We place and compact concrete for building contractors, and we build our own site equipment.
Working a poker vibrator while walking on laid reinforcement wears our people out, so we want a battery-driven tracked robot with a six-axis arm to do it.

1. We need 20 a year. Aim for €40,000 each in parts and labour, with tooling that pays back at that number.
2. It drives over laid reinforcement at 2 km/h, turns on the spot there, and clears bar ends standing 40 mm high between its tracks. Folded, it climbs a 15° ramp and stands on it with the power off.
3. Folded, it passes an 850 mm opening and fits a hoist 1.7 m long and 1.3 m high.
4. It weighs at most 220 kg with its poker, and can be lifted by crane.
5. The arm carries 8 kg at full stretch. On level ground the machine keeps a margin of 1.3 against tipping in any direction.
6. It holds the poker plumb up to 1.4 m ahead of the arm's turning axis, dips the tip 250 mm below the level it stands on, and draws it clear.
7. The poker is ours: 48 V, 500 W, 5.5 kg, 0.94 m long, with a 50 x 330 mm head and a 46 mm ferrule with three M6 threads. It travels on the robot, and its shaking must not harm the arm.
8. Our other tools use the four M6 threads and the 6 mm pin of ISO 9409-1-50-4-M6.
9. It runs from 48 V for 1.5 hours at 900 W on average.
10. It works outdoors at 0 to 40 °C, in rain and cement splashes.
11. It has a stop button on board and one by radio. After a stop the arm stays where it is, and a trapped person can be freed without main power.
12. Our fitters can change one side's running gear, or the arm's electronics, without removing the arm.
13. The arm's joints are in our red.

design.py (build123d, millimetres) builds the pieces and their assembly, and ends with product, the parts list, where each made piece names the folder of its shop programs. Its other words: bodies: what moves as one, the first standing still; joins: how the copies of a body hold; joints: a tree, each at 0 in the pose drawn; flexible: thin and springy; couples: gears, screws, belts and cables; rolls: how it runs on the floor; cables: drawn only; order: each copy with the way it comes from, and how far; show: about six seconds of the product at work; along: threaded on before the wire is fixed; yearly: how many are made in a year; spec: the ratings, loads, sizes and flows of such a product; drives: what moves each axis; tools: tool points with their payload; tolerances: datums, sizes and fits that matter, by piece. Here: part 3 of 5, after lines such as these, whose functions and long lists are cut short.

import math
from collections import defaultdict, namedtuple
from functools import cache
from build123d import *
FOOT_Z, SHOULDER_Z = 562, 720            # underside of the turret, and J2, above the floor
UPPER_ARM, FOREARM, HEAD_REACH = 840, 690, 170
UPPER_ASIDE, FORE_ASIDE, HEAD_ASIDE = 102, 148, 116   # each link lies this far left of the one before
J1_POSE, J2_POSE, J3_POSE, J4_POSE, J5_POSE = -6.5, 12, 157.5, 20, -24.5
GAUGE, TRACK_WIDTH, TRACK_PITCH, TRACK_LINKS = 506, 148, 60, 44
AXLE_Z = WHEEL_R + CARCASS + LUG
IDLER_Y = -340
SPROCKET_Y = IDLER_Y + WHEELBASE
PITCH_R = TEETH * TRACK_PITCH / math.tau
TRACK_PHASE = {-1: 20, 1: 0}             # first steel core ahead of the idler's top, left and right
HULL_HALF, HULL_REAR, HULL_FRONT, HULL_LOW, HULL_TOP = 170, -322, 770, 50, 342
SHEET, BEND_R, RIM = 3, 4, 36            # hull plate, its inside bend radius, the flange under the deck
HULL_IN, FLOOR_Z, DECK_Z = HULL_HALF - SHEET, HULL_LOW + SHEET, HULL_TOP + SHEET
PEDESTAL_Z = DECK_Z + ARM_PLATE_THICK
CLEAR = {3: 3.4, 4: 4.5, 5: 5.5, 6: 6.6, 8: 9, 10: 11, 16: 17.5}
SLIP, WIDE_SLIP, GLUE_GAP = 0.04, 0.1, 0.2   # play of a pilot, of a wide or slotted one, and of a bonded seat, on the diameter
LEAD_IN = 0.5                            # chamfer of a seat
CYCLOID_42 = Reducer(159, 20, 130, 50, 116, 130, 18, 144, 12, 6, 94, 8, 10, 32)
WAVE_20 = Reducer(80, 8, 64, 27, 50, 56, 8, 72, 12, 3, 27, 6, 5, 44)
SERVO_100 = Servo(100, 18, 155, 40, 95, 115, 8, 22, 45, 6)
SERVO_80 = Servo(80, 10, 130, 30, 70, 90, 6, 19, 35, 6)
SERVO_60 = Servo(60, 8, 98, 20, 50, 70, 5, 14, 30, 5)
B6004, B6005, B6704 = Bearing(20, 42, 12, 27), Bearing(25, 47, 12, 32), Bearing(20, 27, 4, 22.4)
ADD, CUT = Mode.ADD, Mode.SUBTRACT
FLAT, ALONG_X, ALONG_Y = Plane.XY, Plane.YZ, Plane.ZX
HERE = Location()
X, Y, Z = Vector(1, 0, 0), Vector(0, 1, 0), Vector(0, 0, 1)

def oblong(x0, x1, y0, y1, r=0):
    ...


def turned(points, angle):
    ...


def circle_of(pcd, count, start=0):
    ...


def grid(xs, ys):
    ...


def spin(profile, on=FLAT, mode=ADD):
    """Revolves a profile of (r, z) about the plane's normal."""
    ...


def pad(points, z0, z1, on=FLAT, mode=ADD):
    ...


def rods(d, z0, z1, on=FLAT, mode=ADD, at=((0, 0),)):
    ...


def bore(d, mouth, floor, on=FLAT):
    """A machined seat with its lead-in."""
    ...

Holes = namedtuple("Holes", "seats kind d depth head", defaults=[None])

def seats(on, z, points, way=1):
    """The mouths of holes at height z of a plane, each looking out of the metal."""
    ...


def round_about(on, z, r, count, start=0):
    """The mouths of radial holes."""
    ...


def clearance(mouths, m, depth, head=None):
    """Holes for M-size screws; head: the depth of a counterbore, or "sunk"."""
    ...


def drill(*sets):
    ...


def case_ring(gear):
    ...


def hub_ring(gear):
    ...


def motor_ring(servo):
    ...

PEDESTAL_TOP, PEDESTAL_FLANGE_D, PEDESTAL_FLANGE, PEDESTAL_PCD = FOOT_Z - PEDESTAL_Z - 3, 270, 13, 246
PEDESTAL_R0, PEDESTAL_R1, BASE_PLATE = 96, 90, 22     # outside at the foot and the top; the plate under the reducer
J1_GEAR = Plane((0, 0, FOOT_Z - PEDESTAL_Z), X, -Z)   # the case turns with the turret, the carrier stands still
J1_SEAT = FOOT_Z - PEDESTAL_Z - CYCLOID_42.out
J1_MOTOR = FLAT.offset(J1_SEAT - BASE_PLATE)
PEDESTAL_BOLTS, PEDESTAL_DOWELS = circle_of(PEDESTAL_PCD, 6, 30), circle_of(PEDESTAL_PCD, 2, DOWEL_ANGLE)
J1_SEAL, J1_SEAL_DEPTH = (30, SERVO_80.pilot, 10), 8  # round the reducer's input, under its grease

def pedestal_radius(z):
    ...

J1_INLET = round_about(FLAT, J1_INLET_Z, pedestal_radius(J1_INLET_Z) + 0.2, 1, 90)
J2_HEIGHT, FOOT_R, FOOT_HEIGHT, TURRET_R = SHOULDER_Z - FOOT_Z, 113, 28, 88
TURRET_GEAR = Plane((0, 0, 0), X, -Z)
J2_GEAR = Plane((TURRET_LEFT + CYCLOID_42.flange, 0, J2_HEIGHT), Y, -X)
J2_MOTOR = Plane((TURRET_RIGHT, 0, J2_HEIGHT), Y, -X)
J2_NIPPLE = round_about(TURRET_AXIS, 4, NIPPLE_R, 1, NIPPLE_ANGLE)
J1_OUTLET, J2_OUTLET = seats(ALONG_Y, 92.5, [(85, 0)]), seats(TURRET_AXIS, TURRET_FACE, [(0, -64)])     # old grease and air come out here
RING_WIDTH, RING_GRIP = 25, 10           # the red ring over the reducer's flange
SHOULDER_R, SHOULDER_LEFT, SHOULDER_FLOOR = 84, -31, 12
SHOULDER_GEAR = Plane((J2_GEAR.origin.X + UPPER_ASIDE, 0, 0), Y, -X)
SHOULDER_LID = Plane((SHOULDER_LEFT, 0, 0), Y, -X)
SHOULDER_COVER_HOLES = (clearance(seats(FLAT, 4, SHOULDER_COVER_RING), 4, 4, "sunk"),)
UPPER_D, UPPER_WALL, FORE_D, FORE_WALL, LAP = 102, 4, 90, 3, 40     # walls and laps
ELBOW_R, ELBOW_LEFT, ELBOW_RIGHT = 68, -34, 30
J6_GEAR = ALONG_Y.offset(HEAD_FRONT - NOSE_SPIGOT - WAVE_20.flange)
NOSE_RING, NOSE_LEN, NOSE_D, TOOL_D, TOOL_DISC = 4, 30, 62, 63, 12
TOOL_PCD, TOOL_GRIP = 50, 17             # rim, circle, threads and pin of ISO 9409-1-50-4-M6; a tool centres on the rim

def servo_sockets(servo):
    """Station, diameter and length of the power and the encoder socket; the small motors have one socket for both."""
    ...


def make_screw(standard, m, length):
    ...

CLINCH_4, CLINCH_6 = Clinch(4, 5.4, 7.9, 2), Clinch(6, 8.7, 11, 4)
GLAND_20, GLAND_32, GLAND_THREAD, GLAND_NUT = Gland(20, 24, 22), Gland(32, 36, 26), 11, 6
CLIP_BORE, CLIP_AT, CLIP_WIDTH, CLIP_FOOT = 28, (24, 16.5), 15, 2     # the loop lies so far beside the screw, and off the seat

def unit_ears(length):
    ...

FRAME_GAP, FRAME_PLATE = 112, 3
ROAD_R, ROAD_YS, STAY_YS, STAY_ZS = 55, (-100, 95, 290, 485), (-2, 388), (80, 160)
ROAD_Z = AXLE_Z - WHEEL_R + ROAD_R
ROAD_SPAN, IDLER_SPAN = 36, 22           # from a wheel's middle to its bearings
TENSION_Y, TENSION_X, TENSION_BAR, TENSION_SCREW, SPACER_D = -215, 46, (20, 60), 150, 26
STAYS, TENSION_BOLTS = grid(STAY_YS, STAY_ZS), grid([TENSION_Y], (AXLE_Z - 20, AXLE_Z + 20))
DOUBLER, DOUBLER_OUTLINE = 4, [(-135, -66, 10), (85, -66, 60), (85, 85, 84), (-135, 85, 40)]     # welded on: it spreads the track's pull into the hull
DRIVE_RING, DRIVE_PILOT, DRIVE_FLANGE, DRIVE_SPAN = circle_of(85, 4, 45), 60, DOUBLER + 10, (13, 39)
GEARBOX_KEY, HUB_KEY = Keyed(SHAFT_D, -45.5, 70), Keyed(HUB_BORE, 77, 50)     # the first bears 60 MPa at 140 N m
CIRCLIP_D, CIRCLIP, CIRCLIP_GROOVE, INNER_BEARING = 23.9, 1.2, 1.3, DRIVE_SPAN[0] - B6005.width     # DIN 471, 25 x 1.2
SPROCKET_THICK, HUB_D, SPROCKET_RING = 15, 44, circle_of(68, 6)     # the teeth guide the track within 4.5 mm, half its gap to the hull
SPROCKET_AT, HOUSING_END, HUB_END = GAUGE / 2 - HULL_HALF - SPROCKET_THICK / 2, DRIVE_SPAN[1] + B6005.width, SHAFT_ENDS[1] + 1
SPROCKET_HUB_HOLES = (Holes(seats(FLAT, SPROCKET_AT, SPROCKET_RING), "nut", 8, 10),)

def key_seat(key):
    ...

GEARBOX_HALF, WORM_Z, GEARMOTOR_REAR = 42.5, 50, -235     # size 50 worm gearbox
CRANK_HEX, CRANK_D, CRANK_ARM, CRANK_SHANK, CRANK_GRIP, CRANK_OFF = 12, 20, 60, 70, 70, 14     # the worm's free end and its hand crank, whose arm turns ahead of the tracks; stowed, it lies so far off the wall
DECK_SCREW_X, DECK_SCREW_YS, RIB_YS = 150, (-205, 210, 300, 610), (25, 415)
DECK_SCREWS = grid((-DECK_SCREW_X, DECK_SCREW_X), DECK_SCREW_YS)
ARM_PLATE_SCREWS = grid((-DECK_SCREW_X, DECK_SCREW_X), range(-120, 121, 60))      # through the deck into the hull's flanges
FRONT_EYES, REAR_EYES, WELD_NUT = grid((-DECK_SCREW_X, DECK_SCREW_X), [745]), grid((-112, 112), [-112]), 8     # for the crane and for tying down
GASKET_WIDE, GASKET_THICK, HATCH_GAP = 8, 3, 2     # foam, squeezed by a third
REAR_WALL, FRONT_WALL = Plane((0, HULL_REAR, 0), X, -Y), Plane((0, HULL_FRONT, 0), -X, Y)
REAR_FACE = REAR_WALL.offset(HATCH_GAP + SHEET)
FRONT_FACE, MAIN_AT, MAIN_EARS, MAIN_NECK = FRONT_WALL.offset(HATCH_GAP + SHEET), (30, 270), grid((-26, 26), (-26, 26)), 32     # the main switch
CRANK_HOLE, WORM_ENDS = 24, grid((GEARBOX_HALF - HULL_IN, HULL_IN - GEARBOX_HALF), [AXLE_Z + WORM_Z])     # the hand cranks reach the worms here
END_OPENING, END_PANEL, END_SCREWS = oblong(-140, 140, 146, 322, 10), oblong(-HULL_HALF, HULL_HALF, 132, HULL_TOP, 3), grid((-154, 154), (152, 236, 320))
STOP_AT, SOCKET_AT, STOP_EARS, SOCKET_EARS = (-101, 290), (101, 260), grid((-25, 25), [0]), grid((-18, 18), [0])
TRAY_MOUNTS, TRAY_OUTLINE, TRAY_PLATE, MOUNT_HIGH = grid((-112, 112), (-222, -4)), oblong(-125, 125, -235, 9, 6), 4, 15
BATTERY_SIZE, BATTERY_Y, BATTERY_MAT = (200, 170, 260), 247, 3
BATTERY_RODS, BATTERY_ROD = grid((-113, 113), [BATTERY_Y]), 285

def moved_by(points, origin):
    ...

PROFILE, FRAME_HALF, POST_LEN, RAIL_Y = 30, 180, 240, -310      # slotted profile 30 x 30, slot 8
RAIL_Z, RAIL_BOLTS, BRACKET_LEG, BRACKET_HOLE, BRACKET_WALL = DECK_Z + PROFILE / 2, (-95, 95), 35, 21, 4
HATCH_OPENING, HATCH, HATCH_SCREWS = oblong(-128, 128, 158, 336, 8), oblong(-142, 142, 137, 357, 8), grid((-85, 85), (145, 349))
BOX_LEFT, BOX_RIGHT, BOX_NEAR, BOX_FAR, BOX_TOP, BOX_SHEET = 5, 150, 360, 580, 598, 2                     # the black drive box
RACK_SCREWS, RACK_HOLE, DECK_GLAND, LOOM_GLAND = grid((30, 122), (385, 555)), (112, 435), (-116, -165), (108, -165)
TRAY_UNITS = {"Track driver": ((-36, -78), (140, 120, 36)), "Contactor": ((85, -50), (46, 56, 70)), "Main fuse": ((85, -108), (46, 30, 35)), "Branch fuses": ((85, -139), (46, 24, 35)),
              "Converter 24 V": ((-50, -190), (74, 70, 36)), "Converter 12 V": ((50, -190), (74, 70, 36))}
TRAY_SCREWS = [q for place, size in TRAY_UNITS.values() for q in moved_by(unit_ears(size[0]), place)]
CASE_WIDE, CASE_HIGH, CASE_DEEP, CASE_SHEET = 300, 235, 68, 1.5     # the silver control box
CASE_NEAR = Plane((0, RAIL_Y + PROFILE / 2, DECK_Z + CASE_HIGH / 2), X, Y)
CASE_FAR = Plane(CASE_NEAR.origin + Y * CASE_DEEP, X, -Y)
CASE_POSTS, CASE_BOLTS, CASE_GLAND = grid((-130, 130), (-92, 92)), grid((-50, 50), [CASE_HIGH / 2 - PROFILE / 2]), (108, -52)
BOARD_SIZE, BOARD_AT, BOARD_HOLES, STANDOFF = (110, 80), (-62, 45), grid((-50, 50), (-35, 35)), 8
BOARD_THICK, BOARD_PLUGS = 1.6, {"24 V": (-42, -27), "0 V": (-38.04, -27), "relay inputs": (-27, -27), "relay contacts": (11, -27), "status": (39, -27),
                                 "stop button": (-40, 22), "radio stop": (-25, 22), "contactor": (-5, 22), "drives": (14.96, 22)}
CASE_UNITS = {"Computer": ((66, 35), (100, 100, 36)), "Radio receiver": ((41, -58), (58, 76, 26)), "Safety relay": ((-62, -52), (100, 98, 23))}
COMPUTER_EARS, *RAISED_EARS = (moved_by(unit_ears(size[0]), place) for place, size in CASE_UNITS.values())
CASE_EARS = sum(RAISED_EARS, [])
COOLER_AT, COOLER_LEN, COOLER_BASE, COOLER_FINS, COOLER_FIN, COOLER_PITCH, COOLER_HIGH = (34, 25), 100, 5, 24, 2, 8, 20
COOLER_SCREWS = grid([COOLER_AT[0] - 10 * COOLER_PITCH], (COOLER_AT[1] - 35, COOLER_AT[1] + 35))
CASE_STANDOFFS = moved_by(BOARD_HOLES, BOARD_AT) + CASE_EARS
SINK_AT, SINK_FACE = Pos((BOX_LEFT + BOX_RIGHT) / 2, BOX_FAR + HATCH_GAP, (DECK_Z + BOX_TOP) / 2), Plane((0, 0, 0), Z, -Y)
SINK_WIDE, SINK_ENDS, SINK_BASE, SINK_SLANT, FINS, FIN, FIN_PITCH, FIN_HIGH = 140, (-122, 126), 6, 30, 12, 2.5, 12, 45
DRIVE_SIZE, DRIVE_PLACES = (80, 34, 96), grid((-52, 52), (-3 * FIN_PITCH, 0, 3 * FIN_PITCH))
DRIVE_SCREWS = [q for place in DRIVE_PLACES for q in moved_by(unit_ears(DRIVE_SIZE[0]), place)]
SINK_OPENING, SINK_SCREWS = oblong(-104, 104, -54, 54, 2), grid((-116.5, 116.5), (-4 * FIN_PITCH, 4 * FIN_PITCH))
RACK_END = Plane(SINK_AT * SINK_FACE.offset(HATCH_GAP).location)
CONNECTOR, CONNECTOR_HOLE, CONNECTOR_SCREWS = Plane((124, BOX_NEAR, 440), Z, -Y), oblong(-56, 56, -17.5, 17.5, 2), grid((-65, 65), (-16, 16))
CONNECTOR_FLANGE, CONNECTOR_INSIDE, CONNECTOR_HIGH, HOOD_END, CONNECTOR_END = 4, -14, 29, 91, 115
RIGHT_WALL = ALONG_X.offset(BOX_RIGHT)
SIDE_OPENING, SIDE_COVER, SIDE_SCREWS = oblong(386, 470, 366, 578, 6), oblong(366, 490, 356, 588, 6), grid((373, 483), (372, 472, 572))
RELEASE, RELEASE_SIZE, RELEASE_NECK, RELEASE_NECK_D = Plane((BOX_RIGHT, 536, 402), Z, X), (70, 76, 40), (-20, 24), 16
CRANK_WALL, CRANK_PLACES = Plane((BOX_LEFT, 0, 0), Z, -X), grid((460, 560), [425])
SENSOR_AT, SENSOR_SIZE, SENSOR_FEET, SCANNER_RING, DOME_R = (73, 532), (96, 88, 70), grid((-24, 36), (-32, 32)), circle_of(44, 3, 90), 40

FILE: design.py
@cache
def make_base_socket():
    with BuildPart() as p:
        pad(oblong(-70, 70, -21.5, 21.5, 3), 0, CONNECTOR_FLANGE)
        pad(oblong(-60, 60, -21.5, 21.5, 5), CONNECTOR_FLANGE, CONNECTOR_HIGH)
        pad(oblong(-55, 55, -17, 17, 2), CONNECTOR_INSIDE, 0)
        for x in (-40, 40):
            for way in (1, -1):
                pad(oblong(x - 8, x + 8, way * 21.5, way * 23.5), 10, CONNECTOR_HIGH + 16)
        rods(CLEAR[4], 0, CONNECTOR_FLANGE, mode=CUT, at=CONNECTOR_SCREWS)
    return p.part


@cache
def make_base_plug():
    with BuildPart() as p:
        pad(oblong(-60, 60, -21.4, 21.4, 5), CONNECTOR_HIGH, HOOD_END)
        chamfer(p.edges().group_by(Axis.Z)[-1], 3)
        spin([(0, HOOD_END), (18, HOOD_END), (18, CONNECTOR_END, 4), (0, CONNECTOR_END)])
    return p.part


INSERT_LEN = 8


@cache
def make_sensor_mount():
    x, y, high = SENSOR_SIZE[0] / 2, SENSOR_SIZE[1] / 2, SENSOR_SIZE[2]
    with BuildPart() as p:
        pad(oblong(-x - 2, x + 2, -y - 2, y + 2, 10), 0, 6)
        pad(oblong(-x, x, -y, y, 8), 6, high)
        chamfer(p.edges().group_by(Axis.Z)[-1], 2)
        pad(oblong(4 - x, x - 4, 4 - y, y - 4, 5), 0, high - 4, mode=CUT)
        for fx, fy in SENSOR_FEET:
            pad(oblong(fx - 7, fx + 7, fy - math.copysign(7, fy), math.copysign(y - 2, fy), 2), 0, 14)
        for way in (1, -1):
            pad([(way * 3, 16, 2), (way * 20, 16, 2), (way * 34, 20, 2), (way * 30, 30, 4), (way * 10, 30, 4)], y - 2, y + 1, Plane.XZ, CUT)
        rods(5, 0, INSERT_LEN + 2, mode=CUT, at=SENSOR_FEET)
        rods(CLEAR[3], high - 4, high, mode=CUT, at=SCANNER_RING)
        rods(20, high - 4, high, mode=CUT)
    return p.part


SCANNER = [(0, 0), (28, 0), (28, 10, 2), (17, 11), (17, 28, 15), (0, 28)]
SCANNER_THREADS = Holes(seats(FLAT, 0, SCANNER_RING, -1), "nut", 3, 7)
DOME = [(DOME_R - 2, 0), (DOME_R + 1.5, 0), (DOME_R + 1.5, 3), (DOME_R, 3), (DOME_R, DOME_R + 3, DOME_R), (0, DOME_R + 3), (0, DOME_R + 1), (DOME_R - 2, DOME_R + 1, DOME_R - 2)]
ANTENNA_AT = (-3, 500)                   # x and z on the control box


def make_block(x, y, z, r):
    with BuildPart() as p:
        pad(oblong(-x / 2, x / 2, -y / 2, y / 2, r), 0, z)
    return p.part


# The stop button, which latches in, and the charging socket: z = 0 is the rear panel's outside
STOP_THREADS, STOP_TRAVEL, STOP_DEEP = Holes(seats(FLAT, -SHEET, STOP_EARS), "nut", 5, 12), 6, 60
STOP_PLUNGER = [(0, -40), (10, -40), (10, -30), (7, -30), (7, 24), (4, 24), (4, 36), (0, 36)]
STOP_KNOB = [(4, 24), (7.2, 24), (7.2, 16), (13, 16), (17, 28, 8), (29, 38, 5), (29, 53, 9), (0, 59), (0, 38), (4, 38)]


@cache
def make_stop_switch():
    with BuildPart() as p:
        pad(oblong(-34, 34, -18, 18, 5), -18, -SHEET)
        pad(oblong(-18, 18, -18, 18, 2), -STOP_DEEP, -18)
        rods(21.6, -SHEET, 8)
        rods(14.2, -30, 8, mode=CUT)
        rods(20.2, -40 - STOP_TRAVEL, -30, mode=CUT)
        drill(STOP_THREADS)
    return p.part


@cache
def make_socket():
    with BuildPart() as p:
        pad(oblong(-23, 23, -14, 14, 5), 0, 3)
        spin([(0, -26), (10.8, -26), (10.8, 3), (12, 3), (12, 11, 2), (0, 11)])
        rods(CLEAR[3], 0, 3, mode=CUT, at=SOCKET_EARS)
    return p.part


# The main switch, drawn on: a quarter turn opens it. z = 0 is the front panel's outside
MAIN_THREADS, MAIN_DEEP, MAIN_POLES, MAIN_SQUARE = Holes(seats(FLAT, -SHEET, MAIN_EARS), "nut", 5, 12), 60, grid([0], (-14, 14)), oblong(-4, 4, -4, 4)


@cache
def make_main_switch():
    with BuildPart() as p:
        pad(oblong(-34, 34, -34, 34, 6), 16 - MAIN_DEEP, -SHEET)
        rods(MAIN_NECK, -SHEET, 8)
        rods(12, -MAIN_DEEP, 16 - MAIN_DEEP, at=MAIN_POLES)
        rods(12.1, -25.05, 8, mode=CUT)
        pad([(-2, -2), (13, -2), (13, 13, 8), (-2, 13)], -25.05, -16.95, mode=CUT)
        drill(MAIN_THREADS)
    return p.part


@cache
def make_main_spindle():
    with BuildPart() as p:
        rods(12, -25, 10)
        pad(oblong(0, 10, -2, 2), -25, -17)
        pad(MAIN_SQUARE, 10, 24)
    return p.part


@cache
def make_main_handle():
    with BuildPart() as p:
        spin([(0, 10), (22, 10), (22, 16, 2), (0, 16)])
        pad(oblong(-7, 7, -30, 30, 5), 12, 32)
        pad(MAIN_SQUARE, 10, 25, mode=CUT)
        rods(7, -7, 7, ALONG_X, CUT, [(20, 24)])
    return p.part


# ---------------------------------------------------------------- the stowed poker (origin on its rod, at the bracket's back; z along the rod)
TOOL = Plane((-161, -265, DECK_Z + CASE_HIGH + 43), X, Y)      # its y looks down
ADAPTER, ADAPTER_THICK, ADAPTER_RING, ADAPTER_SINK = (-69, 43, -42, 43), 12, circle_of(46, 4), 7
LEG_LEN, ANGLE_ROOT, ROD_PLATE, ROD_PLATE_THICK = 72, 2, (-31, 31, -62, 33), 8
ROD_D, ROD_LEN, BUFFER_D, BUFFER_LEN, HOSE_D, POKER_D = 18, 62, 65, 30, 42, 50
ROD_FOOT_D, ROD_FOOT, ROD_SPIGOT, ROD_BLEND = 60, 8, 20, 3     # the rod's flange behind the rod plate, and its pilot
# The short leg takes the tool flange by its rim, a pin and four captive screws (ISO 9409-1-50-4-M6), so high that the wrist clears the control box
SEAT_RECESS, SEAT_D, SEAT_PIN = 3, TOOL_D + SLIP, 14
FLANGE_SEAT = Plane((ADAPTER[1] - SEAT_RECESS, -15, -45), Y, X)
SEAT_THICK, SEAT_RING = ADAPTER_THICK - SEAT_RECESS, circle_of(TOOL_PCD, 4, 45)
ADAPTER_HOLES = (
    clearance(seats(FLAT, -ADAPTER_THICK, ADAPTER_RING, -1), 6, ADAPTER_THICK, ADAPTER_SINK),
    Holes(seats(FLAT, -ADAPTER_THICK, [(-56, -33)], -1), "drill", 4, ADAPTER_THICK),
    Holes(seats(FLANGE_SEAT, 0, SEAT_RING), "nut", 6, SEAT_THICK),
    Holes(seats(FLANGE_SEAT, 0, circle_of(TOOL_PCD, 1)), "ream", 6, SEAT_THICK))
CAPTIVE_LEN, CAPTIVE_THREAD = 16, 6      # the screws lie backed out in the leg's threads; done up, only their waists are in it
ROD_PLATE_HOLES = (clearance(seats(FLAT, 0, ADAPTER_RING, -1), 6, ROD_PLATE_THICK), Holes(seats(FLAT, 0, [(0, 0)], -1), "ream", ROD_SPIGOT, ROD_PLATE_THICK), Holes(seats(FLAT, 0, [(0, -48)], -1), "drill", 13, ROD_PLATE_THICK))
# The poker hangs by a cup whose floor is squeezed between two rubber rings. They are never pulled, and the rod's core goes through both, so the cup cannot drop
DISC, CORE_D, RUBBER_D, RUBBER, RUBBER_FITTED, CUP_FLOOR, CUP_HOLE, FERRULE_D, FERRULE_ENDS = 4, 16, 42, 10, 8.5, 5, 24, 46, (10, 56)
CUP_START, CORE_LEN = DISC + RUBBER_FITTED, 2 * RUBBER_FITTED + CUP_FLOOR      # from the rod's end
# Pilot, flange, rod, disc and the rings' core are turned in one
ROD_TIP, ROD_PILOT = ROD_LEN + DISC + CORE_LEN, (ROD_SPIGOT - SLIP) / 2
ROD_BLANK = [(0, 1 - ROD_PLATE_THICK), (ROD_PILOT, 1 - ROD_PLATE_THICK, -LEAD_IN), (ROD_PILOT, 0), (ROD_FOOT_D / 2, 0, -0.5), (ROD_FOOT_D / 2, ROD_FOOT),
             (BUFFER_D / 2, ROD_FOOT + ROD_BLEND), (BUFFER_D / 2, ROD_LEN + DISC, -0.5), (CORE_D / 2, ROD_LEN + DISC), (CORE_D / 2, ROD_TIP, -LEAD_IN), (0, ROD_TIP)]
ROD_NECK = [(ROD_D / 2, ROD_FOOT, ROD_BLEND), (BUFFER_D, ROD_FOOT), (BUFFER_D, ROD_LEN), (ROD_D / 2, ROD_LEN, ROD_BLEND)]
TOOL_ROD_HOLES = (Holes(seats(FLAT, ROD_TIP, [(0, 0)]), "tap", 8, 16), Holes(seats(FLAT, 0, ADAPTER_RING, -1), "nut", 6, ROD_FOOT))
CUP_D, CUP_END, CUP_SCREW = 54, BUFFER_LEN + FERRULE_ENDS[0] + 24, FERRULE_ENDS[0] + 12
BUFFER = [(CORE_D / 2, 0), (RUBBER_D / 2, 0, 1), (RUBBER_D / 2, RUBBER, 1), (CUP_HOLE / 2, RUBBER), (CUP_HOLE / 2, RUBBER + 2), (CORE_D / 2, RUBBER + 2)]
POKER_CUP = [(CUP_HOLE / 2, CUP_START, -0.5), (CUP_D / 2, CUP_START, -1), (CUP_D / 2, CUP_END, -1), ((FERRULE_D + GLUE_GAP) / 2, CUP_END, -LEAD_IN), ((FERRULE_D + GLUE_GAP) / 2, CUP_START + CUP_FLOOR, 1), (CUP_HOLE / 2, CUP_START + CUP_FLOOR, -0.5)]
POKER_CUP_HOLES = (clearance(round_about(FLAT, BUFFER_LEN + CUP_SCREW, CUP_D / 2, 3, 180), 6, 4.5),)
HOSE_START = ROD_PLATE_THICK + ROD_LEN + BUFFER_LEN
HOSE_PATH, POKER_LEN, POKER_DROOP = [(0, 0, 40), (-2, 34, 165), (-5, 57, 290), (-2, 68, 450), (-2, 74, 620)], 330, 0.03
POKER_THREAD = Holes(round_about(FLAT, CUP_SCREW, FERRULE_D / 2, 3, 180), "nut", 6, 11)


def angle_section(long_leg, short_leg):
    """In z and x."""
    heel = ADAPTER[1]
    return [(0, heel), (-short_leg, heel), (-short_leg, heel - ADAPTER_THICK), (-ADAPTER_THICK, heel - ADAPTER_THICK, ANGLE_ROOT), (-ADAPTER_THICK, heel - long_leg), (0, heel - long_leg)]


@cache
def make_tool_bracket():
    with BuildPart() as p:
        pad(angle_section(ADAPTER[1] - ADAPTER[0], LEG_LEN), *ADAPTER[2:], ALONG_Y)
        bore(SEAT_D, SEAT_RECESS, 0, FLANGE_SEAT)
        drill(*ADAPTER_HOLES)
    return p.part


@cache
def make_captive_screw():
    """Its thread is at the tip alone."""
    with BuildPart() as p:
        add(make_screw("ISO4762", 6, CAPTIVE_LEN))
        spin([(2.25, 0), (4, 0), (4, CAPTIVE_THREAD - CAPTIVE_LEN), (3, CAPTIVE_THREAD - CAPTIVE_LEN), (2.25, CAPTIVE_THREAD - CAPTIVE_LEN + 0.75)], mode=CUT)
    return p.part


@cache
def make_rod_plate():
    with BuildPart() as p:
        pad(oblong(*ROD_PLATE), 0, ROD_PLATE_THICK)
        drill(*ROD_PLATE_HOLES)
    return p.part


@cache
def make_tool_rod():
    with BuildPart() as p:
        spin(ROD_BLANK)
        spin(ROD_NECK, mode=CUT)
        drill(*TOOL_ROD_HOLES)
    return p.part


def hose_line():
    return Edge.make_spline([Vector(*q) for q in HOSE_PATH], [Z, Vector(0, POKER_DROOP, 1)])


def poker_axis():
    return Plane(hose_line() @ 1, X, hose_line() % 1)


@cache
def make_poker_hose():
    with BuildPart() as p:
        spin([(0, FERRULE_ENDS[0]), (FERRULE_D / 2, FERRULE_ENDS[0], -1), (FERRULE_D / 2, FERRULE_ENDS[1], -1), (0, FERRULE_ENDS[1])])
        sweep(Pos(HOSE_PATH[0]) * Face(Wire.make_circle(HOSE_D / 2)), hose_line())
        drill(POKER_THREAD)
    return p.part


POKER_HEAD = [(0, 0), (POKER_D / 2, 0, -2), (POKER_D / 2, POKER_LEN, 20), (0, POKER_LEN)]
POKER = Plane(TOOL.offset(HOSE_START).location * poker_axis().location)

# The crook of bent rod in which the poker's head lies: its foot on the deck
REST_D, REST_BEND, REST_STATION, REST_THREAD, REST_WASHER = 16, 32, 45, 48, 3
CRADLE, CRADLE_R = POKER.offset(REST_STATION).origin, (POKER_D + REST_D) / 2
REST_AT, REST_FOOT = (-105, CRADLE.Y), HULL_TOP - 21
REST_RUNS = [(CRADLE.Z - CRADLE_R - REST_BEND - REST_FOOT, 90, REST_BEND), (REST_AT[0] - REST_BEND - CRADLE.X, -90, CRADLE_R), (20, 0, 0)]   # straight, then bend and its radius


@cache
def make_poker_rest():
    here, way, edges = Vector(), Z, []
    for length, angle, radius in REST_RUNS:
        edges.append(Edge.make_line(here, here + way * length))
        here += way * length
        if angle:
            pivot = Axis(here + way.cross(Y) * math.copysign(radius, angle), -Y)
            arc = [(here - pivot.position).rotate(Axis.Y, -a) + pivot.position for a in (0, angle / 2, angle)]
            edges.append(Edge.make_three_point_arc(*arc))
            here, way = arc[-1], way.rotate(Axis.Y, -angle)
    with BuildPart() as p:
        sweep(Face(Wire.make_circle(REST_D / 2)), Wire(edges))
    return p.part


def strand(d, points):
    line = Edge.make_spline([Vector(*q) for q in points])
    sweep(Plane(line @ 0, z_dir=line % 0) * Face(Wire.make_circle(d / 2)), line)


LASH_Z, LASH_AT = 530, 0.07              # the green lashing: height on the pedestal, and place along the hose
LASH_LOOPS = [[(14, -10, -6), (46, -34, -44), (66, -44, -78), (56, -44, -88), (34, -34, -56), (14, -16, -20)],
              [(-12, 2, 22), (-40, 2, 34), (-72, -8, 16), (-76, -20, -14), (-62, -28, -34)]]     # its loose ends, from the knot


@cache
def make_lashing():
    """In the robot's coordinates: a turn round the pedestal, a turn round the hose, the strand between them, and the knot."""
    hose = Plane(TOOL.offset(HOSE_START).location * Plane(hose_line() @ LASH_AT, X, hose_line() % LASH_AT).location)
    r = pedestal_radius(LASH_Z - 5 - PEDESTAL_Z)
    start, knot = Vector(*turned([(r + 3.5, 0)], 235)[0], LASH_Z), hose.from_local_coords((HOSE_D / 2 + 9, -4, 0))
    with BuildPart() as p:
        spin([(r, LASH_Z - 5), (r + 6, LASH_Z - 5, 2), (r + 6, LASH_Z + 5, 2), (r, LASH_Z + 5)])
        spin([(HOSE_D / 2 + 0.1, -4), (HOSE_D / 2 + 5, -4, 2), (HOSE_D / 2 + 5, 4, 2), (HOSE_D / 2 + 0.1, 4)], hose)
        rods(4, 0, (knot - start).length, Plane(start, z_dir=knot - start))
        add(Solid.make_sphere(7).moved(Pos(knot)))
        for loop in LASH_LOOPS:
            strand(5, [knot + Vector(*loop[0]).normalized() * 3] + [knot + Vector(*q) for q in loop])
    return p.part


def twine(on, tail):
    """A turn round the poker's head, with its ends hanging on the left."""
    r = POKER_D / 2
    spin(oblong(r, r + 4, -4, 4), on)
    pad([(-r - 1.5, -4), (-r - 1.5, 6), (-r - 6, tail), (-r - 6 - tail / 5, tail - 6), (-r - 8, -4)], -1, 1, on)


@cache
def make_tip_twine():
    with BuildPart() as p:
        twine(FLAT, 20)
    return p.part


@cache
def make_rest_lashing():
    """In the robot's coordinates: round the poker's head, and round the rest's crook."""
    crook, head = Plane(CRADLE + Vector(21, 0, -CRADLE_R), Y, X), POKER.offset(REST_STATION - 15)
    with BuildPart() as p:
        twine(head, 90)
        spin(oblong(REST_D / 2, REST_D / 2 + 3, -2.5, 2.5), crook)
        start, end = crook.from_local_coords((-REST_D / 2 - 1.6, 0, 0)), head.from_local_coords((17, 21, 0))
        rods(2.4, 0, (end - start).length, Plane(start, z_dir=end - start))
    return p.part


@cache
def make_tie(d, tail, *looms):
    """A cable tie round a tube and the looms on it, each (angle, diameter); its tail stands off along +x."""
    with BuildPart() as p:
        for band, mode in ((1.4, ADD), (0, CUT)):
            r = d / 2 + band
            rods(2 * r, -2.3, 2.3, mode=mode)
            for angle, loom in looms:
                lean = math.asin((d - loom) / (d + loom))
                x, y = r * math.sin(lean), r * math.cos(lean)
                pad(turned([(0, 0), (x, -y), (r / math.sin(lean), 0, loom / 2 + band), (x, y)], angle), -2.3, 2.3, mode=mode)
        pad(oblong(d / 2 + 0.5, d / 2 + 6, -4, 4), -3.5, 3.5)
        pad(oblong(d / 2 + 5, d / 2 + tail, -0.7, 0.7), -2.3, 2.3)
    return p.part


LOOM_D, POKER_LEAD, WRIST_LEAD = 22, 9, 8        # the four cables under the upper arm, the poker's on top, and each of J4, J5 and J6
# name: the link, its place along the tube, and its tail's angle from the top
TIES = {"Shoulder tie": ("upper arm", 200, 80), "Upper tie": ("upper arm", 580, 28), "Forearm tie": ("forearm", 400, 225), "Long tie": ("forearm", 560, -J4_POSE)}
POKER_LEAD_ANGLE = 32
FERRITE, FERRITE_D, FERRITE_LEN = Plane((193, -128, 450), z_dir=(1, -1, 0)), 11, 40      # on the 24 V lead, beside the control box


INLINE_PLUG = [(0, 0), (8, 0), (12, 12), (14, 12), (14, 44), (15.5, 44), (15.5, 64), (14, 64), (14, 84), (12, 84), (9, 96), (0, 96)]
INLINE_AT = (UPPER_D / 2 + 15.5, 405, 0)       # in the poker's cable, beside the upper tube


@cache
def make_plug_clip():
    with BuildPart() as p:
        rods(31, 0, 12)
        pad(oblong(-18, -8, -9, 9), 0, 12)
        rods(28, 0, 12, mode=CUT)
        rods(UPPER_D, 0, 12, mode=CUT, at=[(-INLINE_AT[0], 0)])
    return p.part


# The conduit that guards the elbow motor's cable, in the elbow housing's coordinates
CONDUIT_D, CONDUIT_BORE = 25, 15.5
CONDUIT_START = Vector(ELBOW_RIGHT - servo_sockets(SERVO_60)[0][0], SERVO_60.side / 2 + 1, 0)
CONDUIT_PATH = [(153, 122, -45), (195, 104, -104), (108, 32, -151), (55, -11, -108), (22, -146, -76)]


def conduit_line():
    edges = [Edge.make_line(CONDUIT_START, CONDUIT_START + Y * 10)]
    for end in CONDUIT_PATH:
        edges.append(Edge.make_tangent_arc(edges[-1] @ 1, edges[-1] % 1, end))
    return edges


@cache
def make_conduit():
    with BuildPart() as p:
        for edge in conduit_line():
            section = Plane(edge @ 0, z_dir=edge % 0) * Face(Wire.make_circle(CONDUIT_D / 2), [Wire.make_circle(CONDUIT_BORE / 2)])
            if edge.geom_type == GeomType.LINE:
                extrude(section, edge.length, dir=edge % 0)
            else:
                revolve(section, Axis(edge.arc_center, (edge @ 0 - edge.arc_center).cross(edge % 0)), math.degrees(edge.length / edge.radius))
    return p.part

# ---------------------------------------------------------------- where each link lies
PEDESTAL, TURRET = Pos(0, 0, PEDESTAL_Z), Rot(0, 0, J1_POSE) * Pos(0, 0, FOOT_Z)
UPPER = TURRET * Pos(-UPPER_ASIDE, 0, J2_HEIGHT) * Rot(J2_POSE, 0, 0)
ELBOW = UPPER * Pos(0, UPPER_ARM, 0)
ROOT = ELBOW * Pos(-FORE_ASIDE, 0, 0) * Rot(J3_POSE, 0, 0)
FORE = ROOT * Rot(0, J4_POSE, 0)
BALL = FORE * Pos(0, FOREARM, 0)
HEAD = BALL * Rot(J5_POSE, 0, 0) * Pos(-HEAD_ASIDE, 0, 0)
FLANGE = HEAD * J6_GEAR.offset(WAVE_20.out).location

# ---------------------------------------------------------------- the copies, in the order in which they are put together
at, bodies, joins = defaultdict(list), {"frame": []}, []


def on(frame, plane, z=0):
    return frame * plane.offset(z).location


def axis(place):
    return Plane(place).z_dir


def xyz(vector):
    return [round(v, 5) + 0 for v in vector]


def copy(name, body, place):
    at[name].append(place)
    bodies.setdefault(body, []).append(f"{name}-{len(at[name])}")
    return bodies[body][-1]


def last(name):
    return f"{name}-{len(at[name])}"


def step(copies, way, travel, **words):
    return [{"put": copies, **({"from": xyz(way), "travel": travel} if way else {}), **words}]


def fit(name, body, place, way=None, travel=60, join=None, **words):
    """One copy. way: where it comes from, or 1 and -1 for its own axis; join: (how, to which copies)."""
    new = copy(name, body, place)
    joins.extend([new, other, join[0]] for other in (join[1:] if join else ()))
    return step([new], axis(place) * way if isinstance(way, int) else way, travel, **words)


def several(name, body, frame, mouths, sink=0, travel=50, join=None, way=1):
    """Screws and the like, each along its hole, with the head sink below the mouth."""
    sets = defaultdict(list)
    for mouth in mouths:
        place = on(frame, mouth, -sink)
        sets[tuple(xyz(axis(place) * way))].append(copy(name, body, place))
        joins.extend([last(name), other, join[0]] for other in (join[1:] if join else ()))
    return [s for direction, copies in sets.items() for s in step(copies, direction, travel)]


def group(name, steps, way, travel, **words):
    return [{"group": name, "steps": steps}] + step(["@" + name], way, travel, **words)


def bearing(name, place, inner_body, outer_body, shaft, seat, way, travel=40, held="press"):
    """held: how the seat holds the outer ring; with no seat named, that ring floats."""
    rings = [copy(f"{name} inner ring", inner_body, place), copy(f"{name} outer ring", outer_body, place)]
    joins.extend([ring, other, how] for ring, other, how in zip(rings, (shaft, seat), ("press", held)) if other)
    return step(rings, axis(place) * way, travel)


# The reducers are packed with grease; liquid flange sealant closes the motors' faces, the outputs' seats and the covers, and has no piece
def reducer(joint, gear, case, output, rotor, way, seal=()):
    """case, output, rotor: (body, place) of the unit's three parts; seal: the step of one that goes into its input."""
    parts = [copy(f"{joint} reducer {part}", *where) for part, where in (("case", case), ("output", output), ("input", rotor))]
    ring = fit(f"{joint} O-ring", case[0], case[1] * Pos(0, 0, -4.5), -1, 30)
    return group(f"{joint} reducer", step(parts, None, 0) + ring + list(seal), axis(case[1]) * way, 90)


def motor(joint, servo, body, frame, plane, turn=0):
    place = on(frame, plane) * Rot(0, 0, turn)
    parts = [copy(f"{joint} motor", body, place), copy(f"{joint} motor shaft", f"{joint} rotor", place)]
    return step(parts, -axis(place), 60) + several(f"{joint} motor screw, thread lock", body, frame, seats(plane, -servo.flange, motor_ring(servo), -1), travel=servo.body + servo.cap + 20)


def case_screws(joint, gear, body, frame, plane, extra=0):
    return several(f"{joint} case screw, thread lock", body, frame, seats(plane, gear.flange + extra, case_ring(gear)), travel=80)


def output_screws(joint, gear, body, frame, plane, floor, travel):
    return several(f"{joint} output screw, thread lock", body, frame, seats(plane, gear.out + floor, hub_ring(gear)), travel=travel)


def cover(name, body, frame, plane, holes, sink=0.2):
    return fit(name, body, on(frame, plane), 1, 30) + several(f"{name} screw, thread lock", body, on(frame, plane), holes[0].seats, sink)


SIDES = {-1: "left", 1: "right"}


def wheel(kind, body, centre, span):
    """A wheel on two bearings and its axle, built aside."""
    steps = fit(kind, body, centre) + fit(f"{kind} axle", "frame", centre, 1, 120)
    for end in (centre, centre * Rot(180, 0, 0)):
        steps += bearing("Wheel bearing", end * Pos(0, 0, span), "frame", body, last(f"{kind} axle"), last(kind), 1)
        steps += fit(f"{kind} spacer", "frame", end * Pos(0, 0, span + B6004.width), 1, 30)
    return steps


def sprocket_place(side):
    angle = (TRACK_PHASE[side] - TRACK_PITCH / 2) / PITCH_R
    return Plane((side * HULL_HALF, SPROCKET_Y, AXLE_Z), (0, math.sin(angle), math.cos(angle)), X * side).location


def track_drive(side):
    name, shaft, wall = f"{SIDES[side]} sprocket", sprocket_place(side), Plane((side * HULL_HALF, SPROCKET_Y, AXLE_Z), Z, X * side).location
    inside = -SHEET - GEARBOX_HALF
    parts = [copy("Gearmotor", "frame", Pos((wall * Pos(0, 0, inside)).position)), copy("Gearmotor output", name, shaft * Pos(0, 0, inside))]
    steps = step(parts, None, 0, path=[[-side * 45, 0, 0], [0, 0, 320]])
    unit = fit("Bearing housing", "frame", wall) + fit("Drive shaft", name, shaft, 1, 150)
    unit += bearing("Shaft bearing", shaft * Pos(0, 0, INNER_BEARING), name, "frame", last("Drive shaft"), last("Bearing housing"), -1, 110)
    unit += bearing("Shaft bearing", shaft * Pos(0, 0, DRIVE_SPAN[1]), name, "frame", last("Drive shaft"), last("Bearing housing"), 1, 70)
    unit += fit("Circlip", name, shaft * Pos(0, 0, INNER_BEARING - CIRCLIP_GROOVE), -1, 100, join=("snap", last("Drive shaft")))
    for piece, key in (("Key", GEARBOX_KEY), ("Hub key", HUB_KEY)):
        unit += several(piece, name, shaft, [key_seat(key)], travel=60, join=("press", last("Drive shaft")))
    steps += group(f"{SIDES[side]} drive shaft", unit, X * side, 120) + several("Bearing housing screw, thread lock", "frame", wall, seats(FLAT, DRIVE_FLANGE, DRIVE_RING))
    steps += fit("Sprocket hub", name, shaft, 1, 70, join=("press", last("Drive shaft")))     # warmed to 180 C
    steps += fit("End washer", name, shaft * Pos(0, 0, HUB_END), 1, 30) + fit("End screw, thread lock", name, shaft * Pos(0, 0, HUB_END + 3), 1, 30)
    return steps + fit("Sprocket", name, shaft * Pos(0, 0, SPROCKET_AT), 1) + several("Sprocket screw, thread lock", name, shaft, SPROCKET_HUB_HOLES[0].seats, -SPROCKET_THICK)


def side_frame(side):
    middle, out, face = side * GAUGE / 2, X * side, FRAME_GAP / 2 + FRAME_PLATE
    across = lambda y, z: Plane((middle, y, z), Y, out).location
    plate = lambda way: on(HERE, ALONG_X, middle + way * (FRAME_GAP + FRAME_PLATE) / 2 - FRAME_PLATE / 2)
    heads = lambda way, points, extra=0: seats(ALONG_X, middle + way * (face + extra), points, way)
    axles = grid(ROAD_YS, [ROAD_Z])
    steps = fit("Frame plate", "frame", plate(side))
    steps += group(f"{SIDES[side]} idler", wheel("Idler", f"{SIDES[side]} idler", across(IDLER_Y, AXLE_Z), IDLER_SPAN), -out, 130)
    bar = fit("Tension bar", "frame", Pos(middle, TENSION_Y, AXLE_Z))
    for x in (middle - TENSION_X, middle + TENSION_X):
        line = Plane((x, 0, AXLE_Z), Z, Y)
        screw = fit("Tension screw", "frame", on(HERE, line, IDLER_Y + SPACER_D / 2 + TENSION_SCREW)) + fit("Lock nut", "frame", on(HERE, line, TENSION_Y + TENSION_BAR[0] / 2), -1, TENSION_SCREW)
        bar += group(f"tension screw {len(at['Tension screw'])}", screw, Y, TENSION_SCREW)
    steps += group(f"{SIDES[side]} tensioner", bar, Z, 130)
    for k, (y, z) in enumerate(axles, 1):
        steps += group(f"{SIDES[side]} road wheel {k}", wheel("Road wheel", f"{SIDES[side]} road wheel {k}", across(y, z), ROAD_SPAN), -out, 130)
    steps += step([copy("Frame stay", "frame", across(y, z)) for y, z in STAYS], -out, 130)
    steps += fit("Frame plate", "frame", plate(-side), -out)
    for way in (side, -side):
        steps += several("Idler washer", "frame", HERE, heads(way, [(IDLER_Y, AXLE_Z)]))
        steps += several("Frame screw, thread lock", "frame", HERE, heads(way, axles + TENSION_BOLTS) + heads(way, [(IDLER_Y, AXLE_Z)], 2))
    steps += several("Hull bolt, thread lock", "frame", HERE, heads(side, STAYS), travel=170)      # they keep stays and pads in place while the frame is offered up
    steps += several("Frame pad", "frame", HERE, [Plane((side * HULL_HALF, y, sum(STAY_ZS) / 2), Y, out) for y in STAY_YS], way=-1)
    steps = group(f"{SIDES[side]} side frame", steps, out, 60)
    return steps + fit(f"{SIDES[side].title()} track", "frame", Pos(middle, IDLER_Y, AXLE_Z), in_place="wound")     # levered over the idler, let off


def hull():
    steps = fit("Belly", "frame", HERE) + several("Clinch nut", "frame", HERE, seats(FLAT, HULL_LOW, BATTERY_RODS, -1), travel=30, join=("press", "Belly-1"))
    for wall in (REAR_WALL, FRONT_WALL):
        steps += several("Panel nut", "frame", HERE, seats(wall, -SHEET, END_SCREWS, -1), travel=100, join=("press", "Belly-1"))
    for y in RIB_YS:
        steps += fit("Hull rib", "frame", on(HERE, Plane.XZ, -y), Z, 300, join=("weld", "Belly-1"))     # MAG fillet welds
    for side in SIDES:
        wall = fit(f"{SIDES[side].title()} hull side", "frame", HERE, join=("weld", "Belly-1", "Hull rib-1", "Hull rib-2"))
        wall += fit("Drive doubler", "frame", on(Pos(0, SPROCKET_Y, AXLE_Z), ALONG_X, side * (HULL_HALF + DOUBLER / 2) - DOUBLER / 2), X * side, join=("weld", f"{SIDES[side].title()} hull side-1"))
        under_flange = lambda points: seats(FLAT, HULL_TOP - SHEET, [q for q in points if q[0] * side > 0], -1)
        wall += several("Weld nut", "frame", HERE, seats(ALONG_X, side * HULL_IN, STAYS, -side) + under_flange(FRONT_EYES), travel=30, join=("weld", f"{SIDES[side].title()} hull side-1"))
        wall += several("Clinch nut", "frame", HERE, under_flange(DECK_SCREWS + ARM_PLATE_SCREWS), travel=30, join=("press", f"{SIDES[side].title()} hull side-1"))
        steps += group(f"{SIDES[side]} hull side", wall, X * side, 60)
    return steps


def gland(name, nut, mouth, wall):
    return fit(name, "frame", mouth.location, 1, 30) + fit(nut, "frame", on(HERE, mouth, -wall - GLAND_NUT), -1, 20)


def seal(name, wall, screws, bed):
    """A foam gasket, and the spacers that limit its squeeze."""
    return fit(name, "frame", wall.location, 1, join=("glue", bed)) + several("Hatch spacer", "frame", HERE, seats(wall, 0, screws))


def end_panels():
    stop, socket = on(HERE, REAR_FACE) * Pos(*STOP_AT), on(HERE, REAR_FACE) * Pos(*SOCKET_AT)
    panel = fit("Rear panel", "frame", on(HERE, REAR_WALL, HATCH_GAP)) + step([copy("Stop switch", "frame", stop), copy("Stop plunger", "stop button", stop)], Y, 50)
    panel += several("Stop switch screw", "frame", stop, seats(FLAT, 0, STOP_EARS)) + fit("Stop button", "stop button", stop, 1, 30)
    panel += fit("Charging socket", "frame", socket, 1) + several("Socket screw", "frame", socket, seats(FLAT, 3, SOCKET_EARS))
    steps = seal("Panel gasket", REAR_WALL, END_SCREWS, "Belly-1") + group("rear panel", panel, -Y, 100)
    main = on(HERE, FRONT_FACE) * Pos(*MAIN_AT)
    panel = fit("Front panel", "frame", on(HERE, FRONT_WALL, HATCH_GAP)) + step([copy("Main switch", "frame", main), copy("Main switch spindle", "main switch", main)], -Y, 50)
    panel += several("Main switch screw", "frame", main, seats(FLAT, 0, MAIN_EARS)) + fit("Main switch handle", "main switch", main, 1, 30, join=("press", "Main switch spindle-1"))
    panel += several("Crank plug", "frame", HERE, seats(FRONT_FACE, 0, WORM_ENDS), travel=30, join=("press", "Front panel-1"))
    steps += seal("Panel gasket", FRONT_WALL, END_SCREWS, "Belly-1") + group("front panel", panel, Y, 100)
    return steps + several("Panel screw, thread lock", "frame", HERE, seats(REAR_WALL, HATCH_GAP + SHEET, END_SCREWS) + seats(FRONT_WALL, HATCH_GAP + SHEET, END_SCREWS))


def hull_electrics():
    steps = several("Rubber mount", "frame", HERE, seats(FLAT, FLOOR_Z, TRAY_MOUNTS), travel=300) + several("Mount screw, thread lock", "frame", HERE, seats(FLAT, HULL_LOW, TRAY_MOUNTS, -1), travel=30)
    top = FLOOR_Z + MOUNT_HIGH + TRAY_PLATE
    units = fit("Electrics tray", "frame", Pos(0, 0, top - TRAY_PLATE))
    for name, (place, _) in TRAY_UNITS.items():
        units += fit(name, "frame", Pos(*place, top), 1, 80)
    units += several("Unit screw, thread lock", "frame", HERE, seats(FLAT, top + 2, TRAY_SCREWS), travel=80)
    steps += group("electrics", units, Z, 300) + several("Mount screw, thread lock", "frame", HERE, seats(FLAT, top, TRAY_MOUNTS), travel=300)
    lid = FLOOR_Z + BATTERY_MAT + BATTERY_SIZE[2]
    steps += fit("Battery mat", "frame", Pos(0, BATTERY_Y, FLOOR_Z), 1, 300, join=("glue", "Belly-1")) + fit("Battery", "frame", Pos(0, BATTERY_Y, FLOOR_Z + BATTERY_MAT), 1, 300)
    steps += several("Battery rod", "frame", HERE, seats(FLAT, HULL_LOW - CLINCH_6.high + BATTERY_ROD, BATTERY_RODS), travel=300) + fit("Battery clamp", "frame", Pos(0, BATTERY_Y, lid), 1)
    return steps + several("Battery nut", "frame", HERE, seats(FLAT, lid + TRAY_PLATE, BATTERY_RODS))


def slot_nuts(mouths, travel=400):
    """Slot nuts slide in from the end of their profile, along their own x."""
    return [s for mouth in mouths for s in fit("Slot nut", "frame", mouth.location, mouth.x_dir, travel)]


def box_half(name, frame):
    ends = [ALONG_X.offset(-CASE_WIDE / 2), ALONG_X.offset(CASE_WIDE / 2 - CASE_SHEET)]
    return fit(name, "frame", frame) + [s for end in ends for s in fit("Box side", "frame", on(frame, end), axis(frame), 40, join=("weld", f"{name}-1"))]     # TIG, watertight


def rear_frame():
    top, post = DECK_Z + PROFILE, FRAME_HALF - PROFILE
    under = [Plane((x, RAIL_Y, DECK_Z), X * math.copysign(1, x), -Z) for x in RAIL_BOLTS]
    behind = [Plane((x, RAIL_Y + PROFILE / 2, RAIL_Z), X * math.copysign(1, x), Y) for x, _ in CASE_BOLTS]
    steps = fit("Rail", "frame", Plane((-FRAME_HALF, RAIL_Y, RAIL_Z), Z, X).location) + slot_nuts(under + behind)
    for side in SIDES:
        foot, leg = Plane((side * (post - BRACKET_HOLE), RAIL_Y, top), X * side, Z), Plane((side * post, RAIL_Y, top + BRACKET_HOLE), Z, X * -side)
        steps += slot_nuts([foot], 80) + fit("Corner bracket", "frame", Plane((side * post, RAIL_Y, top), X * -side, Z).location, 1) + several("Bracket screw, thread lock", "frame", HERE, [foot], -BRACKET_WALL)
        steps += fit("Post", "frame", Pos(side * (post + PROFILE / 2), RAIL_Y, top), 1) + slot_nuts([leg], 260) + several("Bracket screw, thread lock", "frame", HERE, [leg], -BRACKET_WALL)
    steps = group("rear frame", steps, Z, 40) + several("Rail screw, thread lock", "frame", HERE, under, -SHEET)
    near, far = CASE_NEAR.location, CASE_FAR.location
    box = box_half("Control box", near) + several("Stud", "frame", near, seats(FLAT, 0, CASE_POSTS), join=("press", "Control box-1"), way=-1)
    box += several("Box spacer", "frame", near, seats(FLAT, CASE_SHEET, CASE_POSTS))
    box += fit("Antenna", "frame", Plane((ANTENNA_AT[0], CASE_NEAR.origin.Y, ANTENNA_AT[1]), X, -Y).location, 1, join=("glue", "Control box-1"))
    box += fit("Lead clip", "frame", Plane((ANTENNA_AT[0], CASE_NEAR.origin.Y, ANTENNA_AT[1] + 38), X, -Y).location, 1, join=("glue", "Control box-1"))
    steps += group("control box", box, Z, 300) + several("Box screw, thread lock", "frame", HERE, behind, -CASE_SHEET)
    lid = box_half("Control box lid", far) + several("Standoff", "frame", far, seats(FLAT, 0, CASE_STANDOFFS), join=("press", "Control box lid-1"), way=-1)
    lid += fit("Computer sink", "frame", Pos(CASE_FAR.from_local_coords(COOLER_AT)), Y) + several("Cooler screw, thread lock", "frame", far, seats(FLAT, CASE_SHEET, COOLER_SCREWS))
    lid += fit("Safety board", "frame", far * Pos(*BOARD_AT, STANDOFF), 1) + several("Board screw", "frame", far, seats(FLAT, STANDOFF + BOARD_THICK, moved_by(BOARD_HOLES, BOARD_AT)))
    for name, (place, _) in CASE_UNITS.items():
        lid += fit(name, "frame", far * Pos(*place, CASE_SHEET if name == "Computer" else STANDOFF), 1)
    lid += several("Board screw", "frame", far, seats(FLAT, STANDOFF + 2, CASE_EARS) + seats(FLAT, CASE_SHEET + 2, COMPUTER_EARS))
    lid += gland("Box gland", "Box gland nut", seats(CASE_FAR, 0, [CASE_GLAND], -1)[0], CASE_SHEET)
    lid += fit("Box seal", "frame", far, 1, join=("glue", "Control box lid-1"))
    return steps + group("control box lid", lid, Y, 80) + several("Lid screw, thread lock", "frame", far, seats(FLAT, 0, CASE_POSTS, -1))


def drive_box():
    nuts = seats(RACK_END, BOX_SHEET, SINK_SCREWS) + seats(CONNECTOR, -BOX_SHEET, CONNECTOR_SCREWS, -1)
    box = fit("Drive rack", "frame", HERE) + several("Panel nut", "frame", HERE, nuts, travel=20, join=("press", "Drive rack-1"))
    nuts = seats(FLAT, DECK_Z + BOX_SHEET, RACK_SCREWS) + seats(RIGHT_WALL, -BOX_SHEET, SIDE_SCREWS, -1) + seats(RELEASE, -BOX_SHEET, unit_ears(RELEASE_SIZE[0]), -1)
    hood = fit("Drive hood", "frame", HERE, join=("weld", "Drive rack-1")) + several("Panel nut", "frame", HERE, nuts, travel=20, join=("press", "Drive hood-1"))
    box += group("drive hood", hood, X, 160)     # TIG, watertight
    box += fit("Base socket", "frame", CONNECTOR.location, 1) + several("Panel screw, thread lock", "frame", HERE, seats(CONNECTOR, CONNECTOR_FLANGE, CONNECTOR_SCREWS))
    box += fit("Brake release", "frame", RELEASE.location, 1) + several("Release screw, nylon patch", "frame", HERE, seats(RELEASE, 2, unit_ears(RELEASE_SIZE[0])))
    for mouth in seats(CRANK_WALL, 0, CRANK_PLACES):
        box += fit("Crank clamp", "frame", mouth.location, 1, join=("glue", "Drive rack-1"))
        box += fit("Hand crank", "frame", on(mouth.location, Plane((0, -CRANK_SHANK / 2, CRANK_OFF), -X, Y)), -X, join=("clamp", last("Crank clamp")))
    base = Pos(*SENSOR_AT, BOX_TOP)
    top = base * Pos(0, 0, SENSOR_SIZE[2])
    sensor = fit("Sensor mount", "frame", base, join=("glue", "Drive hood-1")) + several("Insert", "frame", base, seats(FLAT, 0, SENSOR_FEET, -1), join=("press", "Sensor mount-1"))
    sensor += fit("Scanner", "frame", top, 1) + several("Scanner screw", "frame", top, seats(FLAT, -4, SCANNER_RING, -1), travel=90) + fit("Dome window", "frame", top, 1, join=("glue", "Sensor mount-1"))
    box += fit("Box grommet", "frame", base, 1, join=("press", "Drive hood-1")) + group("sensor", sensor, Z, 30) + several("Sensor screw", "frame", base, seats(FLAT, -BOX_SHEET, SENSOR_FEET, -1))
    joins.append(["Drive hood-1", "Deck-1", "glue"])
    steps = group("drive box", box, Z, 60) + several("Panel screw, thread lock", "frame", HERE, seats(FLAT, HULL_TOP, RACK_SCREWS, -1))
    return steps + several("Rack grommet", "frame", HERE, seats(FLAT, DECK_Z + BOX_SHEET, [RACK_HOLE]), join=("press", "Drive hood-1"))


def servo_drives():
    """They go in with only the links between them, and are then plugged through the side opening."""
    sink = fit("Heat sink", "frame", SINK_AT) + several("Servo drive", "frame", SINK_AT, seats(SINK_FACE, 0, DRIVE_PLACES))     # on thermal paste
    sink += several("Drive screw, thread lock", "frame", SINK_AT, seats(SINK_FACE, 2, DRIVE_SCREWS), travel=110)
    steps = seal("Sink gasket", Plane(RACK_END.origin, Z, Y), SINK_SCREWS, "Drive rack-1") + group("servo drives", sink, None, 0, path=[[0, 100, 0], [0, 0, 260]])
    steps += several("Sink screw, thread lock", "frame", SINK_AT, seats(SINK_FACE, -SINK_BASE, SINK_SCREWS, -1), travel=70)
    steps += seal("Side gasket", RIGHT_WALL, SIDE_SCREWS, "Drive hood-1") + fit("Side cover", "frame", on(HERE, RIGHT_WALL, HATCH_GAP), 1)
    return steps + several("Panel screw, thread lock", "frame", HERE, seats(RIGHT_WALL, HATCH_GAP + BOX_SHEET, SIDE_SCREWS))


# Polyurethane sealant beds the deck on the hull, the arm plate and the drive box on the deck, and the sensor, the brake release and the crank clamps on the box
def deck():
    steps = fit("Deck", "frame", Pos(0, 0, HULL_TOP), join=("glue", "Belly-1", "Left hull side-1", "Right hull side-1"))
    steps += several("Panel nut", "frame", HERE, seats(FLAT, HULL_TOP, HATCH_SCREWS, -1), join=("press", "Deck-1")) + rear_frame() + drive_box()
    steps += gland("Loom gland", "Box gland nut", seats(FLAT, DECK_Z, [LOOM_GLAND])[0], SHEET) + gland("Deck gland", "Deck gland nut", seats(FLAT, DECK_Z, [DECK_GLAND])[0], SHEET)
    rest = fit("Poker rest", "frame", Pos(*REST_AT, REST_FOOT)) + fit("Rest nut, thread lock", "frame", Pos(*REST_AT, DECK_Z + REST_WASHER), -1, 60) + fit("Rest washer", "frame", Pos(*REST_AT, DECK_Z), -1, 40)
    steps += group("poker rest", rest, Z, 40) + several("Rest washer", "frame", HERE, seats(FLAT, HULL_TOP, [REST_AT], -1)) + several("Rest nut, thread lock", "frame", HERE, seats(FLAT, HULL_TOP - REST_WASHER, [REST_AT], -1))
    steps = group("deck", steps, Z, 60) + several("Deck screw, thread lock", "frame", HERE, seats(FLAT, DECK_Z, DECK_SCREWS))
    plate = fit("Arm plate", "frame", Pos(0, 0, DECK_Z), join=("glue", "Deck-1")) + several("Dowel", "frame", HERE, seats(FLAT, DECK_Z, PEDESTAL_DOWELS), join=("press", "Arm plate-1"))
    steps += group("arm plate", plate, Z, 40) + several("Arm plate screw, thread lock", "frame", HERE, seats(FLAT, PEDESTAL_Z, ARM_PLATE_SCREWS))
    steps += several("Lifting eye, thread lock", "frame", HERE, seats(FLAT, PEDESTAL_Z, REAR_EYES) + seats(FLAT, DECK_Z, FRONT_EYES))
    steps += seal("Hatch gasket", FLAT.offset(DECK_Z), HATCH_SCREWS, "Deck-1") + fit("Hatch", "frame", Pos(0, 0, DECK_Z + HATCH_GAP), path=[[0, 0, 10], [-50, 0, 0], [0, 0, 50]])
    return steps + several("Hatch screw, thread lock", "frame", HERE, seats(FLAT, DECK_Z + HATCH_GAP + SHEET, HATCH_SCREWS)) + servo_drives()


def loom_clip(body, frame, seat):
    return several("Loom clip", body, frame, [seat]) + several("Clip screw, thread lock", body, frame, [seat], -CLIP_FOOT)


def base_and_shoulder():
    fixed = on(PEDESTAL, J1_GEAR)
    steps = fit("Turret", "turret", TURRET) + reducer("J1", CYCLOID_42, ("turret", on(TURRET, TURRET_GEAR)), ("frame", fixed), ("J1 rotor", fixed), 1) + case_screws("J1", CYCLOID_42, "turret", TURRET, TURRET_GEAR)
    pedestal = fit("Pedestal", "frame", PEDESTAL) + fit("J1 shaft seal", "frame", on(PEDESTAL, FLAT, J1_SEAT - J1_SEAL_DEPTH - J1_SEAL[2]), 1, 80, join=("press", "Pedestal-1"))
    steps += group("pedestal", pedestal, -Z, 80) + output_screws("J1", CYCLOID_42, "frame", PEDESTAL, J1_GEAR, BASE_PLATE - 10.5, 200) + motor("J1", SERVO_80, "frame", PEDESTAL, J1_MOTOR)
    steps += several("Grease plug", "frame", PEDESTAL, J1_INLET, 0.5) + several("Grease plug", "turret", TURRET, J1_OUTLET + J2_OUTLET, 0.5) + several("Grease nipple", "turret", TURRET, J2_NIPPLE)
    steps = group("base", steps, Z, 60) + several("Pedestal washer", "frame", PEDESTAL, seats(FLAT, PEDESTAL_FLANGE, PEDESTAL_BOLTS))
    steps += several("Pedestal bolt, thread lock", "frame", PEDESTAL, seats(FLAT, PEDESTAL_FLANGE + 2, PEDESTAL_BOLTS), travel=500)
    gear = on(TURRET, J2_GEAR)
    steps += reducer("J2", CYCLOID_42, ("turret", gear), ("upper arm", on(UPPER, SHOULDER_GEAR)), ("J2 rotor", gear), 1)
    steps += fit("Turret ring", "turret", gear * Pos(0, 0, CYCLOID_42.flange), 1) + case_screws("J2", CYCLOID_42, "turret", TURRET, J2_GEAR, RING_GRIP) + motor("J2", SERVO_100, "turret", TURRET, J2_MOTOR)
    steps += fit("Shoulder housing", "upper arm", UPPER, axis(gear)) + output_screws("J2", CYCLOID_42, "upper arm", UPPER, SHOULDER_GEAR, SHOULDER_FLOOR, 100)
    return steps + cover("Shoulder cover", "upper arm", UPPER, SHOULDER_LID, SHOULDER_COVER_HOLES)
